**6 inch wafer frame cassette**

**Who needs it and why**
- Dicing and die-bonding lines move 150 mm wafers on film frames between mounter, saw and bonder. They need a hand-carried cassette that the machines can also unload frame by frame.

**Must fit**
- Ten film frames: steel rings, 212 mm across flats, 228 mm over the rim, 194 mm bore, 1.2 mm thick, 0.16 kg each with wafer.
- Machine elevator: first level 22.5 mm above the stage, then every 25 mm. Any level within 0.3 mm of nominal from 15 to 40 °C.
- Machine bay: body 212 mm deep, 234 mm wide, 280 mm high, each within 0.5 mm. Up to 10 mm more is free above.
- Stage blocks: they locate on the long edges of two crosswise strips, 20 mm wide, centred 85 and 135 mm from the back, in the first 3.5 mm above the stage.
- Gripper: pulls from the front with up to 3 N, holds the frame level and floats upward by 5 mm.

**Use**
- Touch only the steel rim. Frames sit within 1.5 mm of centre sideways.
- Carried full in one gloved hand: 6.5 kg at most, strong enough for three times the full weight.
- Closed, a frame moves forward 3 mm at most in normal carrying, and none falls out if the cassette is tipped opening down.
- Open, frames stay in at a 5° forward lean.
- Opens with 2 to 8 N; nothing comes loose.
- Stacks on its own kind, either way round.

**Surroundings**
- Cleanroom air, drops of deionised water, isopropanol wipes. No trapped water, and worn parts can be changed.

**Business**
- 300 a year.
- Works cost: 400 euros at most. Tooling: 5,000 euros at most in total.

# The design

**What the frame and the bay leave me**

The bay gives 234 mm of width and the frame takes 212. With 1 mm of play on each side, 10 mm remains for each side wall. The full load is ten frames at 0.16 kg, or 16 N. A single shelf edge carries under 1 N, so strength doesn't size the shelves. Level accuracy does, and so does keeping clear of the film inside the 194 mm bore.

I first consider moulded sides. Unfilled acetal grows about 0.11 mm per metre and kelvin, so the top level, 247.5 mm up, would rise 0.54 mm between 20 and 40 °C. That breaks the 0.3 mm limit, and I expect moulds for walls this size to cost well over 5,000 euros. Aluminium rises 0.12 mm over the same range and leaves 0.18 mm for machining. An extruded side would need its own wide die, and the flares and shelf lugs would still have to be milled. So the sides are milled from 20 mm plate in 6061-T6, with all the ribs cut in one set-up so that the levels share one zero.

Each plate is 16 mm thick over its ribs: a 10 mm web and 6 mm of rib. The ribs are 3 mm thick and their tips stand 202 mm apart. They carry each frame edge by 5 mm, or 4 to 6 mm when the frame lies to one side, and stay at least 3 mm from the bore. Over the last 20 mm the web thins to 4 mm, which opens the mouth to 226 mm and guides the frame in. The rib noses slope down there to pick up a frame that comes in low.

**Keeping frames in while the cassette is open**

A flat shelf relies on friction alone, so each shelf gets a lug 3.5 mm high, inside the gripper's 5 mm of float. It rises at 15° toward the frame and 35° toward the opening. A frame that creeps forward climbs with its front edge only, so its centre rises at about half the slope, near 7.7°. That holds a frame resting against it at a 5° lean, even without friction. With friction at 0.2, drawing takes at most 1.6 N × tan(15° + 11°), about 0.8 N, and pushing in takes about 1.7 N.

At the back, two upright bars of 10 × 8 mm meet the 228 mm rim with edges rounded to 1 mm. They seat the frame's centre 106.25 mm from the back, which puts its front flat 0.25 mm ahead of the plates.

**A wire that goes round the corner**

For carrying, something must stand in front of all ten frames and then leave the opening completely. A loose rod dropped through the rails can be lost. A sliding comb rubs along its whole height beside the wafers. I choose a wire bail, hinged in the head and foot rails of the right plate. Its 25 mm arms swing it 292° round the plate's front edge, from a groove in the outer face to a place in front of the rims.

The pivot lies 140.4 mm from the frame's centre. Taking off the 114 mm rim, the 25 mm arm and half the wire leaves 0.2 mm at dead centre; a frame lying to the right is nudged aside. The bail locks about 5° further on, against a wall, so the frames can only press it more firmly shut.

Tipped opening down, the frames push on the wire at an angle, with 16 N / 0.65 = 25 N spread over 276 mm. Taken as pinned at both ends, that is 25 × 276 / 8 = 860 N·mm. On a 2.5 mm wire it gives 560 MPa, below the roughly 760 MPa yield of half-hard 301. A 2 mm wire would reach about 1,100 MPa and stay bent.

The bail is its own spring. Its top arm is overbent by 1°, which draws the lower arm up into a vee under the foot rail. Releasing it means springing that arm 1.25 mm down. The lower arm is cranked so that part of it lies under the rail in both positions. The parking groove is 13 mm wide, which leaves almost 10 mm for a fingertip beside the wire. The upper pivot hole has a drain through the head rail, and the lower one opens downward.

**Handles that vanish under the next cassette**

A fixed handle needs some 35 mm of finger room above the top, and I have 10 mm. One folding handle on the centreline would let the cassette roll about its hinge. Two U handles, hinged 42 mm apart, lean together at 106° and steady it. They fold outward into a shallow tray, flush with the top. Together they give an opening 80 mm wide and about 36 mm high.

The cassette weighs 4.25 kg empty and 5.85 kg full, so three times the full weight is 172 N, or 43 N at each handle arm. The 4 mm rods are weakest at their 3.2 mm clip grooves, which lie between the arms and see the full bending: 43 N × 8.75 mm / 3.2 mm³, about 120 MPa. That is below the 200 MPa or so at which 304 yields, if all four arms share the load. Nylon washers keep the arms from rubbing on the tray's walls. The tray is centred 117.5 mm from the back, ahead of the centre of mass, so the load tends to hang tail down and the frames lean on their stops.

**Tying the plates together**

The tray joins the plates at the top and two 10 × 12 mm bars join them at the back. Each rear bar sits in a 1.5 mm rebate, so one screw per end is enough and the bar can't turn. Two bottom bars carry the 20 mm strips for the stage blocks. Their tenons fit mortises in the foot rails within 0.05 mm, which places the strips from the same plates that carry the shelves. The bars stay 0.5 mm off the stage, so only the plates stand on it.

For stacking, each head rail holds a 5 mm pin, 7 mm proud. Underneath are a round socket on the left and a slotted one on the right, so a small error in width doesn't jam them. The rails are stepped around the bail's arms. A 3 mm recess under the left plate is there to clear the bail below when a cassette is stacked back to front.

**Making and assembling 300 a year**

The cost aim favours milling from stock with simple jigs. The rear bars and stops are cut from drawn flats, and one size of screw, M4 × 20, serves all eight joints of the tray and rear bars. The webs stay solid, because pocketing them would add machine time. All aluminium is anodised black. Pins, screws, clips and washers are bought.

Assembly starts with the right plate, its pin and its rear stop. The tray is fitted with handles, washers, rods and clips, then screwed on, followed by the rear and bottom bars. The left plate comes next with its own pin and stop. The bail goes in last, lower tip first, and is bowed until its upper tip drops in. It comes out the same way, and every plate and bar unscrews.

**Check against the brief**

- Body 212 × 234 × 280 mm: met as drawn. Above it stand the pins, 7 mm, and the bail's top arm, 1.5 mm.
- Levels within 0.3 mm: 0.12 mm goes to heat; the rest is to be measured.
- Stage strips: met, 20 mm wide at 85 and 135 mm, up to 3.5 mm above the stage.
- Gripper: met by calculation, with 3.5 mm of lift out of 5 mm and under 1 N out of 3 N to draw.
- Rim contact only, and 1.5 mm off centre: met, 1 mm.
- Full mass 6.5 kg: met, 5.85 kg. The solid webs make it heavy for one hand; that is the price of less milling. The 80 mm opening is tight for a broad gloved hand; handles and tray must be lengthened unless a trial shows that it fits.
- Three times the weight: the rods hold. The tray must be tested, because its notch cuts right through the front wall and sends that load through the floor and rear wall.
- Closed play of 3 mm: 0.5 mm straight ahead and 1.7 mm with the frame fully to the left. The preload may bow the wire by another 0.8 mm, which adds 0.8 / 0.64 = 1.3 mm and uses up the limit even before the pivot holes' play. The overbend must be reduced, then tested.
- Tipped opening down: not shown. I estimate 9 mm of bow, and about twice that if the wire's ends turn freely; to be tested. At 9 mm the steeper push already gives 29 N and 650 MPa, so the bowed wire must first be recalculated, and thickened if it yields.
- 5° lean: a frame at rest holds by calculation. A jolted one can slide about 8 mm and reach the lug with speed; to be tested.
- Release at 2 to 8 N: estimated at 3 N, to be tested. Nothing comes loose.
- Stacking either way: met the same way round. Back to front, the upper cassette sits 2 mm out of line and doesn't seat fully: its recess ends about 0.4 mm short of clearing the parked bail's bend at the pivot. At the outer skin it clears the bail by only about 0.1 mm, which the socket's play can take up. The recess must be lengthened and opened through its outer skin, then tested.
- Water and wipes: anodised aluminium and stainless steel suit both liquids. The lower pivot hole drains freely, but the wire's tip sits over the upper one's drain and needs a slot across it; to be tested. The tray's flat floor empties above the top wafer, so it needs drains beside the plates.
- Cleanroom air: particles rubbed off by frames and wire are still to be counted.
- Worn parts: met. The bail springs out and the rest unscrews or unclips, except the stacking pins, which must be pulled.
- Cost and tooling: not costed. Stock sections, solid webs, shared screws and the absence of moulds and dies serve them; quotes must confirm 400 and 5,000 euros.

Some thin places remain: 4 mm of web behind the bail's groove, 0.8 mm between that groove and the nearest screw's counterbore, and a 0.8 mm skin outside the recess under the left plate. The skin goes when the recess is opened; the counterbore's wall needs a milling trial.

design.py (build123d, millimetres) builds the pieces and their assembly, and ends with product, the parts list, where each made piece names the folder of its shop programs. Its other words: bodies: what moves as one, the first standing still; joins: how the copies of a body hold; joints: a tree, each at 0 in the pose drawn; holds_by: the pair that keeps a setting, or hand, or load; flexible: thin and springy; stops: copies that meet at the end of a range; order: each copy with the way it comes from, and how far; show: about six seconds of the product at work; bends: pressed aside as the other moves; carries: the load of its use; yearly: how many are made in a year; spec: the ratings, loads, sizes and flows of such a product.

FILE: design.py
"""Cassette for ten 6 inch film frames. x runs from the back to the opening; the right plate is at +y."""
from math import atan, cos, degrees, radians, sin, sqrt, tan

from build123d import *


DEPTH, WIDTH, HEIGHT = 212, 234, 280

# Slots: for film frame 150 (flats 212, outside 228, bore 194, 1.2 thick)
SLOTS, PITCH, FIRST_SLOT = 10, 25, 22.5
FRAME_FLATS, SIDE_PLAY = 212, 2
PLATE_T, RIB_T = 16, 3
WEB_T = (WIDTH - FRAME_FLATS - SIDE_PLAY) / 2
SLOT_H = PITCH - RIB_T
SPAN = WIDTH - 2 * PLATE_T
FLARE_L, MOUTH_T = 20, 4  # the web thins toward the opening
FLARE_X = DEPTH - FLARE_L
FLARE_ANGLE = degrees(atan((WEB_T - MOUTH_T) / FLARE_L))
NOSE_AT, NOSE_ANGLE, FLARE_RUN = 12, 8, 30  # lead-in of each shelf, measured down the flare
NOSE_DROP = (FLARE_RUN - NOSE_AT) * tan(radians(NOSE_ANGLE))
# A lug on each shelf keeps an unlatched frame from creeping out; a frame that is drawn or pushed rides over it
LUG_X, LUG_TOP, LUG_H, LUG_FRONT = 180.5, 2, 3.5, 5
LUG_RAMP, LUG_R = 13, 3  # 15 deg toward the frame
LUG = [(LUG_X - LUG_RAMP, 0), (LUG_X, LUG_H), (LUG_X + LUG_TOP, LUG_H), (LUG_X + LUG_TOP + LUG_FRONT, 0)]

# Screw holes. All screws take clean-room thread locker; M4 at 2 Nm, M3 at 0.6 Nm
M4, M4_CORE, M4_CLEAR, M4_BORE, M4_SINK = 4, 3.3, 4.5, 7.4, 4.5
M4_THREAD, M4_DRILLED = 10, 12
M3, M3_CORE, M3_CLEAR, M3_BORE, M3_SINK = 3, 2.5, 3.4, 6, 2.5

# Top tray, handles and rods
TRAY_X, TRAY_L, TRAY_H, TRAY_WALL = 117.5, 113, 12.5, 7  # its front screw keeps a wall to the bail's groove
TRAY_INSIDE = TRAY_L - 2 * TRAY_WALL
WALL_X = (TRAY_L - TRAY_WALL) / 2
NOTCH_W = 26
NOTCH_L, NOTCH_R = 32, 7
HANDLE_L, HANDLE_T, HANDLE_REACH, ARM_W, GRIP_W = 97, 10, 59, 8.5, 15
HANDLE_R, HANDLE_IN_R, HANDLE_EDGE = 4, 3.5, 1.5
TRAY_DEEP = HANDLE_T + 0.4  # the eyes turn clear of the floor
AXIS_DROP = HANDLE_T / 2  # rods and tray screws, below the top face
ROD_D, ROD_L, ROD_Y, ROD_HOLE, ROD_CHAMFER = 4, 111, 21, 4.1, 0.4
CLIP_D, CLIP_T, CLIP_GROOVE_D, CLIP_GROOVE_W = 7, 0.6, 3.2, 0.7  # DIN 6799
CLIP_X = HANDLE_L / 2 - ARM_W - 0.5  # in the open, between the handle's arms
WASHER_BORE, WASHER_D, WASHER_T = 4.3, 9, 0.8  # thrust faces between arms and walls
WASHER_X = (HANDLE_L + TRAY_INSIDE) / 4

# Cross bars and rear stops
BAR_LIFT = 0.5  # only the plates touch the stage
REAR_W, REAR_H = 10, 12
REAR_Z = (7, HEIGHT - REAR_H / 2)
REBATE = 1.5  # keeps the rear bars from turning
REAR_L = SPAN + 2 * REBATE
BAR_X = (85, 135)
MORTISE_W, MORTISE_R, TENON_L, TENON_FIT = 18, 3, 12, 0.05
BAR_W, BAR_L = MORTISE_W - TENON_FIT, SPAN + 2 * TENON_L
BAR_H, BAR_CHAMFER, LEDGE_W, LEDGE_H, LEDGE_RUNOUT = 8, 3, 20, 3, 7
BAR_SCREW_Y = (SPAN + TENON_L) / 2
STOP_X, STOP_L, STOP_W, STOP_T, STOP_R = 36, 250, 10, 8, 1  # seat the frame's rim with its flats flush with the plates
STOP_HOLES = (-100, 0, 100)

# Stacking pins (ISO 2338, m6) and their sockets
PIN_X, PIN_IN, PIN_D, PIN_L, PIN_PROUD = 105, PLATE_T / 2, 5, 16, 7
PIN_HOLE = PIN_D - 0.03
SOCKET_D, SOCKET_L, SOCKET_DEEP, SOCKET_LEAD = 5.2, 7, 8, 2
RECESS_X, RECESS_W, RECESS_H, RECESS_DEEP = 22, 30, 3, 15.2  # clears the bail below when stacked back to front

# Latch: a wire bail that swings round the front edge of the right plate. It passes 0.2 from the seated frames
# and locks 5 deg further on, past dead centre, so that they can only press it against its stop
WIRE_D, BEND_R, BAIL_ARM = 2.5, 3.75, 25
PIVOT_X, PIVOT_IN, PIVOT_HOLE = 199.5, 12, 2.8  # the holes let the tips cock as the wire flexes
PARK_ANGLE, LOCK_ANGLE = 25, 292  # outward from the plate; swing from there
STEP_X, STEP_R, HEAD_STEP, FOOT_STEP = 175, 3.5, HEIGHT - 3.5, 4.5  # the bails of stacked cassettes pass each other
GROOVE_W, GROOVE_DEEP = 13, 6  # room for a fingertip beside the parked wire
BAIL_TOP, BAIL_BOTTOM = HEAD_STEP + BEND_R, FOOT_STEP
# The bail is its own spring: overbent, it stands on its upper tip and draws its lower arm up into a vee under the foot rail
UPPER_SEAT, LOWER_TIP, LOWER_HOLE_DEEP, OVERBEND = 270.8, 19.5, 16, 1
PIVOT_SINK, DRAIN_D, DRAIN_L, BEND_ROOM_D, BEND_ROOM_DEEP, DRILL_POINT = 3.6, 1.5, 2, 6.4, 2.5, 118
UPPER_TIP = UPPER_SEAT - (PIVOT_HOLE - WIRE_D) / 2 / tan(radians(DRILL_POINT / 2))
VEE_DEEP, ARM_ROOM_W, ARM_ROOM_L = WIRE_D / sqrt(2), 5, 10
# In plan, from the pivot. The lower arm is cranked, so that it still lies along the foot rail when locked
LEG = Vector(-cos(radians(PARK_ANGLE)), sin(radians(PARK_ANGLE))) * BAIL_ARM
KNEE = Vector(LEG.Y / tan(radians(LOCK_ANGLE)), LEG.Y)
DETENTS = {0: (0, 0), LOCK_ANGLE: (-2, (WIRE_D - ARM_ROOM_W) / 2)}  # shift of the arm's room: locked, its wall is the stop

# Screws through each side plate, as (x, height)
BODY_SCREWS = [(TRAY_X + s * WALL_X, HEIGHT - AXIS_DROP) for s in (1, -1)] + [(REAR_W / 2, z) for z in REAR_Z]
STOP_SCREWS = [(STOP_X, HEIGHT / 2 + at) for at in STOP_HOLES]

HANGING = (Align.CENTER, Align.CENTER, Align.MAX)
STANDING = (Align.CENTER, Align.CENTER, Align.MIN)


def mouths(points, outward):
    """Places for holes in a face that looks along outward."""
    return Locations(*[Plane(origin=point, z_dir=outward) for point in points])


def detent(swing):
    """Under the right plate, from the pivot, as (x, depth): the end of the vee, and both ends of the arm's room."""
    room = KNEE + DETENTS[swing]
    points = [point.rotate(Axis.Z, -swing) for point in (KNEE, room, room - (ARM_ROOM_L, 0))]
    return [(point.X, -point.Y) for point in points]


def side_plate():
    """What both plates share. Outer face on z = 0, ribs up, y along the height."""
    with BuildPart() as plate:
        Box(DEPTH, HEIGHT, PLATE_T, align=Align.MIN)
        shelves = [(0, FIRST_SLOT + i * PITCH) for i in range(SLOTS)]
        with BuildSketch(mode=Mode.PRIVATE) as slot:
            Polygon((0, 0), *LUG, (DEPTH, 0), (DEPTH, SLOT_H), (0, SLOT_H), align=None)
            fillet(slot.vertices().sort_by(Axis.X)[2:-2], LUG_R)
        with BuildSketch(Plane.XY.offset(WEB_T)):  # slots, each with its lug
            with Locations(shelves):
                add(slot.sketch)
        extrude(amount=PLATE_T, mode=Mode.SUBTRACT)
        with BuildSketch(Plane(Location((FLARE_X, 0, WEB_T), (0, FLARE_ANGLE, 0)))):  # flared mouths
            with Locations(shelves):
                Polygon((0, 0), (NOSE_AT, 0), (FLARE_RUN, -NOSE_DROP), (FLARE_RUN, SLOT_H), (0, SLOT_H), align=None)
        extrude(amount=PLATE_T, mode=Mode.SUBTRACT)
        with BuildSketch(Plane.XY.offset(PLATE_T)):  # mortises for the bottom bars
            with Locations([(x, 0) for x in BAR_X]):
                RectangleRounded(MORTISE_W, 2 * (BAR_LIFT + BAR_H), MORTISE_R)
        extrude(amount=-TENON_L, mode=Mode.SUBTRACT)
        with Locations((0, 0, PLATE_T), (0, HEIGHT, PLATE_T)):  # rebates across the foot and head rails
            Box(2 * REAR_W, 2 * PITCH, REBATE, align=HANGING, mode=Mode.SUBTRACT)
        with mouths([(x, BAR_LIFT + BAR_H, WIDTH / 2 - BAR_SCREW_Y) for x in BAR_X], (0, -1, 0)):
            CounterBoreHole(M4_CORE / 2, M4 / 2, M4_THREAD, M4_DRILLED)
        with mouths(BODY_SCREWS, (0, 0, -1)):
            CounterBoreHole(M4_CLEAR / 2, M4_BORE / 2, M4_SINK)
        with mouths(STOP_SCREWS, (0, 0, -1)):
            CounterBoreHole(M3_CLEAR / 2, M3_BORE / 2, M3_SINK)
        with mouths([(PIN_X, HEIGHT, PIN_IN)], (0, 1, 0)):
            Hole(PIN_HOLE / 2, PIN_L - PIN_PROUD)
    return plate.part


def make_left_plate():
    with BuildPart() as plate:
        add(side_plate().mirror(Plane.XY))
        with mouths([(PIN_X, 0, -PIN_IN)], (0, -1, 0)):  # round stacking socket
            CounterSinkHole(SOCKET_D / 2, SOCKET_D / 2 + SOCKET_LEAD, SOCKET_DEEP, 90)
        with BuildSketch(Plane.XY.offset(-PLATE_T)):  # recess in the seating edge
            with Locations((RECESS_X, -RECESS_H)):
                RectangleRounded(RECESS_W, 4 * RECESS_H, MORTISE_R)
        extrude(amount=RECESS_DEEP, mode=Mode.SUBTRACT)
    return plate.part


def make_right_plate():
    with BuildPart() as plate:
        add(side_plate())
        with BuildSketch():  # steps that clear the bail's arms
            with Locations((DEPTH, 0), (DEPTH, HEAD_STEP + FOOT_STEP)):
                RectangleRounded(2 * (DEPTH - STEP_X), 2 * FOOT_STEP, STEP_R)
        extrude(amount=PLATE_T, mode=Mode.SUBTRACT)
        with Locations((STEP_X, 0)):  # the open bail parks here
            Box(GROOVE_W, HEIGHT, GROOVE_DEEP, align=Align.MIN, mode=Mode.SUBTRACT)
        pivot = Vector(PIVOT_X, FOOT_STEP, PIVOT_IN)
        for swing in DETENTS:  # open and locked
            (x, z), start, end = detent(swing)
            with BuildSketch(Plane(pivot, x_dir=(0, 1, 0), z_dir=(x, 0, z))):
                RegularPolygon(VEE_DEEP, 4)
            extrude(amount=KNEE.length, mode=Mode.SUBTRACT)
            with mouths([pivot + (x, 0, z)], (0, 1, 0)):
                Cone(VEE_DEEP, 0, VEE_DEEP, align=STANDING, mode=Mode.SUBTRACT)
            with BuildSketch(Plane(pivot, x_dir=(1, 0, 0), z_dir=(0, -1, 0))):
                SlotArc(Edge.make_line(start, end), ARM_ROOM_W)
            extrude(amount=-VEE_DEEP, mode=Mode.SUBTRACT)
        with mouths([pivot], (0, -1, 0)):  # room for the lower bend; its cone leads into the pivot hole
            Cylinder(BEND_ROOM_D / 2, BEND_ROOM_DEEP, align=HANGING, mode=Mode.SUBTRACT)
        with mouths([pivot + (0, BEND_ROOM_DEEP)], (0, -1, 0)):
            CounterSinkHole(PIVOT_HOLE / 2, BEND_ROOM_D / 2, LOWER_HOLE_DEEP - BEND_ROOM_DEEP, DRILL_POINT)
        with mouths([(PIVOT_X, HEAD_STEP, PIVOT_IN)], (0, 1, 0)):
            CounterSinkHole(PIVOT_HOLE / 2, PIVOT_SINK / 2, HEAD_STEP - UPPER_SEAT, 90)
        with mouths([(PIVOT_X, UPPER_SEAT, PIVOT_IN)], (0, 1, 0)):  # the tip's seat, drained through the head rail
            CounterSinkHole(DRAIN_D / 2, PIVOT_HOLE / 2, DRAIN_L, DRILL_POINT)
        with BuildSketch(Plane.XZ):  # slotted stacking socket
            with Locations((PIN_X, PIN_IN)):
                SlotOverall(SOCKET_L, SOCKET_D, rotation=90)
        extrude(amount=-SOCKET_DEEP, mode=Mode.SUBTRACT)
        chamfer(plate.edges(Select.LAST).group_by(Axis.Y)[0], SOCKET_LEAD)
    return plate.part


def make_top_tray():
    with BuildPart() as tray:
        Box(TRAY_L, SPAN, TRAY_H, align=HANGING)
        Box(TRAY_INSIDE, SPAN, TRAY_DEEP, align=HANGING, mode=Mode.SUBTRACT)
        with BuildSketch():
            with Locations((TRAY_L / 2, 0)):
                RectangleRounded(2 * NOTCH_L, NOTCH_W, NOTCH_R)
        extrude(amount=-TRAY_H, mode=Mode.SUBTRACT)
        with mouths([(0, y, -AXIS_DROP) for y in (-ROD_Y, ROD_Y)], (1, 0, 0)):
            Hole(ROD_HOLE / 2)
        for s in (1, -1):
            with mouths([(x, s * SPAN / 2, -AXIS_DROP) for x in (-WALL_X, WALL_X)], (0, s, 0)):
                CounterBoreHole(M4_CORE / 2, M4 / 2, M4_THREAD, M4_DRILLED)
    return tray.part


def make_handle():
    """Turns about x; the grip lies toward +y."""
    with BuildPart() as handle:
        with BuildSketch() as outline:
            with Locations((0, -HANDLE_T / 2)):
                Rectangle(HANDLE_L, HANDLE_REACH + HANDLE_T / 2, align=(Align.CENTER, Align.MIN))
            fillet(outline.vertices().group_by(Axis.Y)[-1], HANDLE_R)
            RectangleRounded(HANDLE_L - 2 * ARM_W, 2 * (HANDLE_REACH - GRIP_W), HANDLE_IN_R, mode=Mode.SUBTRACT)
        extrude(amount=HANDLE_T / 2, both=True)
        rims = handle.edges().filter_by(Plane.XY).filter_by_position(Axis.Y, 0, HANDLE_REACH)
        fillet(rims, HANDLE_EDGE)
        with BuildSketch(Plane.YZ):  # round eyes
            Rectangle(HANDLE_T, HANDLE_T, align=(Align.MAX, Align.CENTER))
            Circle(HANDLE_T / 2, mode=Mode.SUBTRACT)
            Circle(ROD_HOLE / 2)
        extrude(amount=HANDLE_L, both=True, mode=Mode.SUBTRACT)
    return handle.part


def make_handle_rod():
    with BuildPart() as rod:
        Cylinder(ROD_D / 2, ROD_L)
        chamfer(rod.edges().filter_by(GeomType.CIRCLE), ROD_CHAMFER)
        with BuildSketch(Plane.XZ):
            with Locations((CLIP_GROOVE_D / 2, -CLIP_X), (CLIP_GROOVE_D / 2, CLIP_X)):
                Rectangle(ROD_D, CLIP_GROOVE_W, align=(Align.MIN, Align.CENTER))
        revolve(mode=Mode.SUBTRACT)
    return rod.part


def make_rear_bar():
    with BuildPart() as bar:
        Box(REAR_L, REAR_H, REAR_W)
        for s in (1, -1):
            with mouths([(s * REAR_L / 2, 0, 0)], (s, 0, 0)):
                CounterBoreHole(M4_CORE / 2, M4 / 2, M4_THREAD + REBATE, M4_DRILLED + REBATE)
    return bar.part


def make_bottom_bar():
    """The ledges locate on the stage; the tenons fit their mortises' flanks and bear on their floors."""
    with BuildPart() as bar:
        Box(BAR_L, BAR_W, BAR_H, align=STANDING)
        chamfer(bar.edges().filter_by(Axis.X).group_by(Axis.Z)[-1], BAR_CHAMFER)
        with BuildSketch():
            Rectangle(SPAN, LEDGE_W)
            with GridLocations(SPAN, BAR_W + 2 * LEDGE_RUNOUT, 2, 2):
                Circle(LEDGE_RUNOUT, mode=Mode.SUBTRACT)
        extrude(amount=LEDGE_H)
        with mouths([(-BAR_SCREW_Y, 0), (BAR_SCREW_Y, 0)], (0, 0, -1)):
            CounterBoreHole(M4_CLEAR / 2, M4_BORE / 2, M4_SINK)
    return bar.part


def make_rear_stop():
    with BuildPart() as stop:
        Box(STOP_L, STOP_W, STOP_T, align=STANDING)
        fillet(stop.edges().filter_by(Axis.X).group_by(Axis.Z)[-1], STOP_R)
        with Locations([(x, 0) for x in STOP_HOLES]):
            Hole(M3 / 2)
    return stop.part


def bail_line():
    """Turns about z; heights count from the seating plane."""
    with BuildLine() as wire:
        FilletPolyline((0, 0, LOWER_TIP), (0, 0, BAIL_BOTTOM), (KNEE.X, KNEE.Y, BAIL_BOTTOM), (LEG.X, LEG.Y, BAIL_BOTTOM),
                       (LEG.X, LEG.Y, BAIL_TOP), (0, 0, BAIL_TOP), (0, 0, UPPER_TIP), radius=BEND_R)
    return wire.wire()


def make_bail():
    path = bail_line()
    with BuildPart() as bail:
        with BuildSketch(Plane.XY.offset(LOWER_TIP)):
            Circle(WIRE_D / 2)
        sweep(path=path)
    return bail.part


def cap_screw(length, head_d=7, head_h=4, key=3, key_deep=2.2):
    """ISO 4762 M4."""
    with BuildPart() as screw:
        Cylinder(head_d / 2, head_h, align=STANDING)
        Cylinder(M4 / 2, length, align=HANGING)
        ends = screw.edges().group_by(Axis.Z)
        chamfer(ends[0] + ends[-1], M4 / 10)
        with BuildSketch(Plane.XY.offset(head_h)):
            RegularPolygon(key / 2, 6, major_radius=False)
        extrude(amount=-key_deep, mode=Mode.SUBTRACT)
    return screw.part


def make_body_screw():
    return cap_screw(20)


def make_bottom_screw():
    return cap_screw(12)


def make_stop_screw(length=22, head_d=5.6, head_h=2.4, crown=1.4, cross=(3, 0.7), cross_deep=1.4):
    """ISO 7045 M3."""
    with BuildPart() as screw:
        Cylinder(head_d / 2, head_h, align=STANDING)
        fillet(screw.edges().group_by(Axis.Z)[-1], crown)
        Cylinder(M3 / 2, length, align=HANGING)
        with BuildSketch(Plane.XY.offset(head_h)):
            Rectangle(*cross)
            Rectangle(*cross, rotation=90)
        extrude(amount=-cross_deep, mode=Mode.SUBTRACT)
    return screw.part


def make_stacking_pin():
    with BuildPart() as pin:
        Cylinder(PIN_D / 2, PIN_L, align=STANDING)
        chamfer(pin.edges().filter_by(GeomType.CIRCLE), PIN_D / 10)
    return pin.part


def make_rod_clip(gap=2.7):
    with BuildPart() as clip:
        with BuildSketch():
            Circle(CLIP_D / 2)
            Circle(CLIP_GROOVE_D / 2, mode=Mode.SUBTRACT)
            Rectangle(CLIP_D, gap, align=(Align.MIN, Align.CENTER), mode=Mode.SUBTRACT)
        extrude(amount=CLIP_T)
    return clip.part


def make_handle_washer():
    with BuildPart() as washer:
        Cylinder(WASHER_D / 2, WASHER_T, align=STANDING)
        Hole(WASHER_BORE / 2)
    return washer.part


SIDES = (1, -1)  # right, left
AXIS_Z = HEIGHT - AXIS_DROP
PIVOT_Y = WIDTH / 2 - PIVOT_IN

if __name__ == "__main__":
    handle, rod, clip, washer = make_handle(), make_handle_rod(), make_rod_clip(), make_handle_washer()
    rear_bar, bottom_bar, stop, pin = make_rear_bar(), make_bottom_bar(), make_rear_stop(), make_stacking_pin()
    body_screw, bottom_screw, stop_screw = make_body_screw(), make_bottom_screw(), make_stop_screw()
    assembly = Compound(children=[
        Location((0, WIDTH / 2, 0), (90, 0, 0)) * make_right_plate(),  # Right plate-1
        Location((0, -WIDTH / 2, 0), (90, 0, 0)) * make_left_plate(),  # Left plate-1
        Location((TRAY_X, 0, HEIGHT)) * make_top_tray(),  # Top tray-1
        Location((TRAY_X, ROD_Y, AXIS_Z)) * handle,  # Handle-1
        Location((TRAY_X, -ROD_Y, AXIS_Z), (0, 0, 180)) * handle,  # Handle-2
        *[Location((TRAY_X, s * ROD_Y, AXIS_Z), (0, 90, 0)) * rod for s in SIDES],  # Handle rod
        *[Location((TRAY_X + x - CLIP_T / 2, s * ROD_Y, AXIS_Z), (0, 90, 0)) * clip
          for s in SIDES for x in (-CLIP_X, CLIP_X)],  # Rod clip
        *[Location((TRAY_X + x - WASHER_T / 2, s * ROD_Y, AXIS_Z), (0, 90, 0)) * washer
          for s in SIDES for x in (-WASHER_X, WASHER_X)],  # Handle washer
        *[Location((REAR_W / 2, 0, z), (0, 90, 90)) * rear_bar for z in REAR_Z],  # Rear bar
        *[Location((x, 0, BAR_LIFT), (0, 0, 90)) * bottom_bar for x in BAR_X],  # Bottom bar
        *[Location((STOP_X, s * SPAN / 2, HEIGHT / 2), (s * 90, 0, 90)) * stop for s in SIDES],  # Rear stop
        Location((PIVOT_X, PIVOT_Y, 0)) * make_bail(),  # Bail-1
        *[Location((PIN_X, s * (WIDTH / 2 - PIN_IN), HEIGHT + PIN_PROUD - PIN_L)) * pin for s in SIDES],  # Stacking pin
        *[Location((x, s * (WIDTH / 2 - M4_SINK), z), (-s * 90, 0, 0)) * body_screw
          for s in SIDES for x, z in BODY_SCREWS],  # Body screw
        *[Location((x, s * (WIDTH / 2 - M3_SINK), z), (-s * 90, 0, 0)) * stop_screw
          for s in SIDES for x, z in STOP_SCREWS],  # Stop screw
        *[Location((x, s * BAR_SCREW_Y, BAR_LIFT + M4_SINK), (180, 0, 0)) * bottom_screw
          for s in SIDES for x in BAR_X],  # Bottom screw
    ])


def put(piece, numbers, way, travel):
    return {"put": [f"{piece}-{n}" for n in numbers], "from": way, "travel": travel}


UP, DOWN, FRONT, RIGHT, LEFT = [0, 0, 1], [0, 0, -1], [1, 0, 0], [0, 1, 0], [0, -1, 0]
HANDLE_SWING = 166  # alone, until it lies on the other handle
HANDLES_MEET = 106  # raised together for carrying
ANODISED = {"material": "aluminium 6061-T6", "finish": "black anodised"}
STAINLESS = {"material": "stainless steel 304", "finish": "stainless steel"}

product = {
    "name": "6 inch wafer frame cassette, 10 slots",
    "yearly": 300,
    "pieces": {
        "Right plate": {"folder": "right_plate", **ANODISED},
        "Left plate": {"folder": "left_plate", **ANODISED},
        "Top tray": {"folder": "top_tray", **ANODISED},
        "Handle": {"folder": "handle", **ANODISED},
        "Rear bar": {"folder": "rear_bar", **ANODISED},
        "Bottom bar": {"folder": "bottom_bar", **ANODISED},
        "Rear stop": {"folder": "rear_stop", **ANODISED},
        "Handle rod": {"folder": "handle_rod", **STAINLESS},
        "Bail": {"folder": "bail", "flexible": True, **STAINLESS, "material": "stainless spring steel 301"},  # half hard
        "Handle washer": {"bought": "NYLON M4", "material": "PA6", "finish": "white plastic"},
        "Rod clip": {"bought": "DIN6799 3.2", **STAINLESS},
        "Stacking pin": {"bought": "ISO2338 5x16", **STAINLESS},
        "Body screw": {"bought": "ISO4762 M4x20", **STAINLESS},
        "Bottom screw": {"bought": "ISO4762 M4x12", **STAINLESS},
        "Stop screw": {"bought": "ISO7045 M3x22", **STAINLESS},
    },
    # The rods, clips and washers are captive but free to turn; they count with the body
    "bodies": {"body": [], "bail": ["Bail-1"], "right handle": ["Handle-1"], "left handle": ["Handle-2"]},
    "joins": [["Stacking pin-1", "Right plate-1", "press"], ["Stacking pin-2", "Left plate-1", "press"],
              *[[f"Rod clip-{n}", f"Handle rod-{(n + 1) // 2}", "snap"] for n in (1, 2, 3, 4)]],
    "joints": [
        {"name": "latch", "type": "hinge", "on": "body", "moves": "bail", "at": [PIVOT_X, PIVOT_Y, UPPER_TIP],
         "axis": DOWN, "range": [0, LOCK_ANGLE], "holds_by": ["Bail-1", "Right plate-1"]},
        *[{"name": name, "type": "hinge", "on": "body", "moves": name, "at": [TRAY_X, s * ROD_Y, AXIS_Z],
           "axis": [s, 0, 0], "range": [0, HANDLE_SWING], "holds_by": "hand"}
          for s, name in zip(SIDES, ("right handle", "left handle"))],
    ],
    "stops": [
        *[{"joint": "latch", "at": at, "between": ["Bail-1", "Right plate-1"]} for at in DETENTS],
        {"joint": "right handle", "at": 0, "between": ["Handle-1", "Top tray-1"]},
        {"joint": "left handle", "at": 0, "between": ["Handle-2", "Top tray-1"]},
        {"joint": "right handle", "at": HANDLE_SWING, "between": ["Handle-1", "Handle-2"]},
        {"joint": "left handle", "at": HANDLE_SWING, "between": ["Handle-2", "Handle-1"]},
    ],
    "bends": [["Bail-1", "Right plate-1"]],  # between its detents the lower arm is sprung down by half the wire
    "order": [
        {"put": ["Right plate-1"]},
        put("Stacking pin", [1], UP, 15), put("Rear stop", [1], LEFT, 10), put("Stop screw", [1, 2, 3], RIGHT, 30),
        {"group": "top", "steps": [
            {"put": ["Top tray-1"]},
            put("Handle", [1, 2], UP, 20), put("Handle washer", [1, 2, 3, 4], UP, 15),
            put("Handle rod", [1, 2], FRONT, 120), put("Rod clip", [1, 2, 3, 4], UP, 15)]},
        {"put": ["@top"], "from": LEFT, "travel": 20},
        put("Rear bar", [1, 2], LEFT, 20), put("Body screw", [1, 2, 3, 4], RIGHT, 30),
        put("Bottom bar", [1, 2], LEFT, 20), put("Bottom screw", [1, 2], DOWN, 25),
        {"group": "left side", "steps": [
            {"put": ["Left plate-1"]},
            put("Stacking pin", [2], UP, 15), put("Rear stop", [2], RIGHT, 10), put("Stop screw", [4, 5, 6], LEFT, 30)]},
        {"put": ["@left side"], "from": LEFT, "travel": 30},
        put("Body screw", [5, 6, 7, 8], LEFT, 30), put("Bottom screw", [3, 4], DOWN, 25),
        put("Bail", [1], RIGHT, 15),  # lower end in first, then bowed until the upper end drops in its hole
    ],
    "show": [
        {"move": {"latch": LOCK_ANGLE}, "seconds": 3.5},
        {"move": {"right handle": HANDLES_MEET, "left handle": HANDLES_MEET}, "seconds": 2.5},
    ],
    "carries": [{"on": ["Right plate-1", "Left plate-1"], "newtons": 16}],  # ten frames with wafers
    "spec": {"size": [DEPTH, WIDTH, HEIGHT + PIN_PROUD], "wafer": 150, "range_c": [15, 40], "grams": 4250,
             "loads": [{"on": f"Handle-{n}", "newtons": 30, "way": UP} for n in (1, 2)],  # carried full, handles raised
             "mates": [["Right plate-1", "frame slots 150"], ["Left plate-1", "frame slots 150"]]},
}
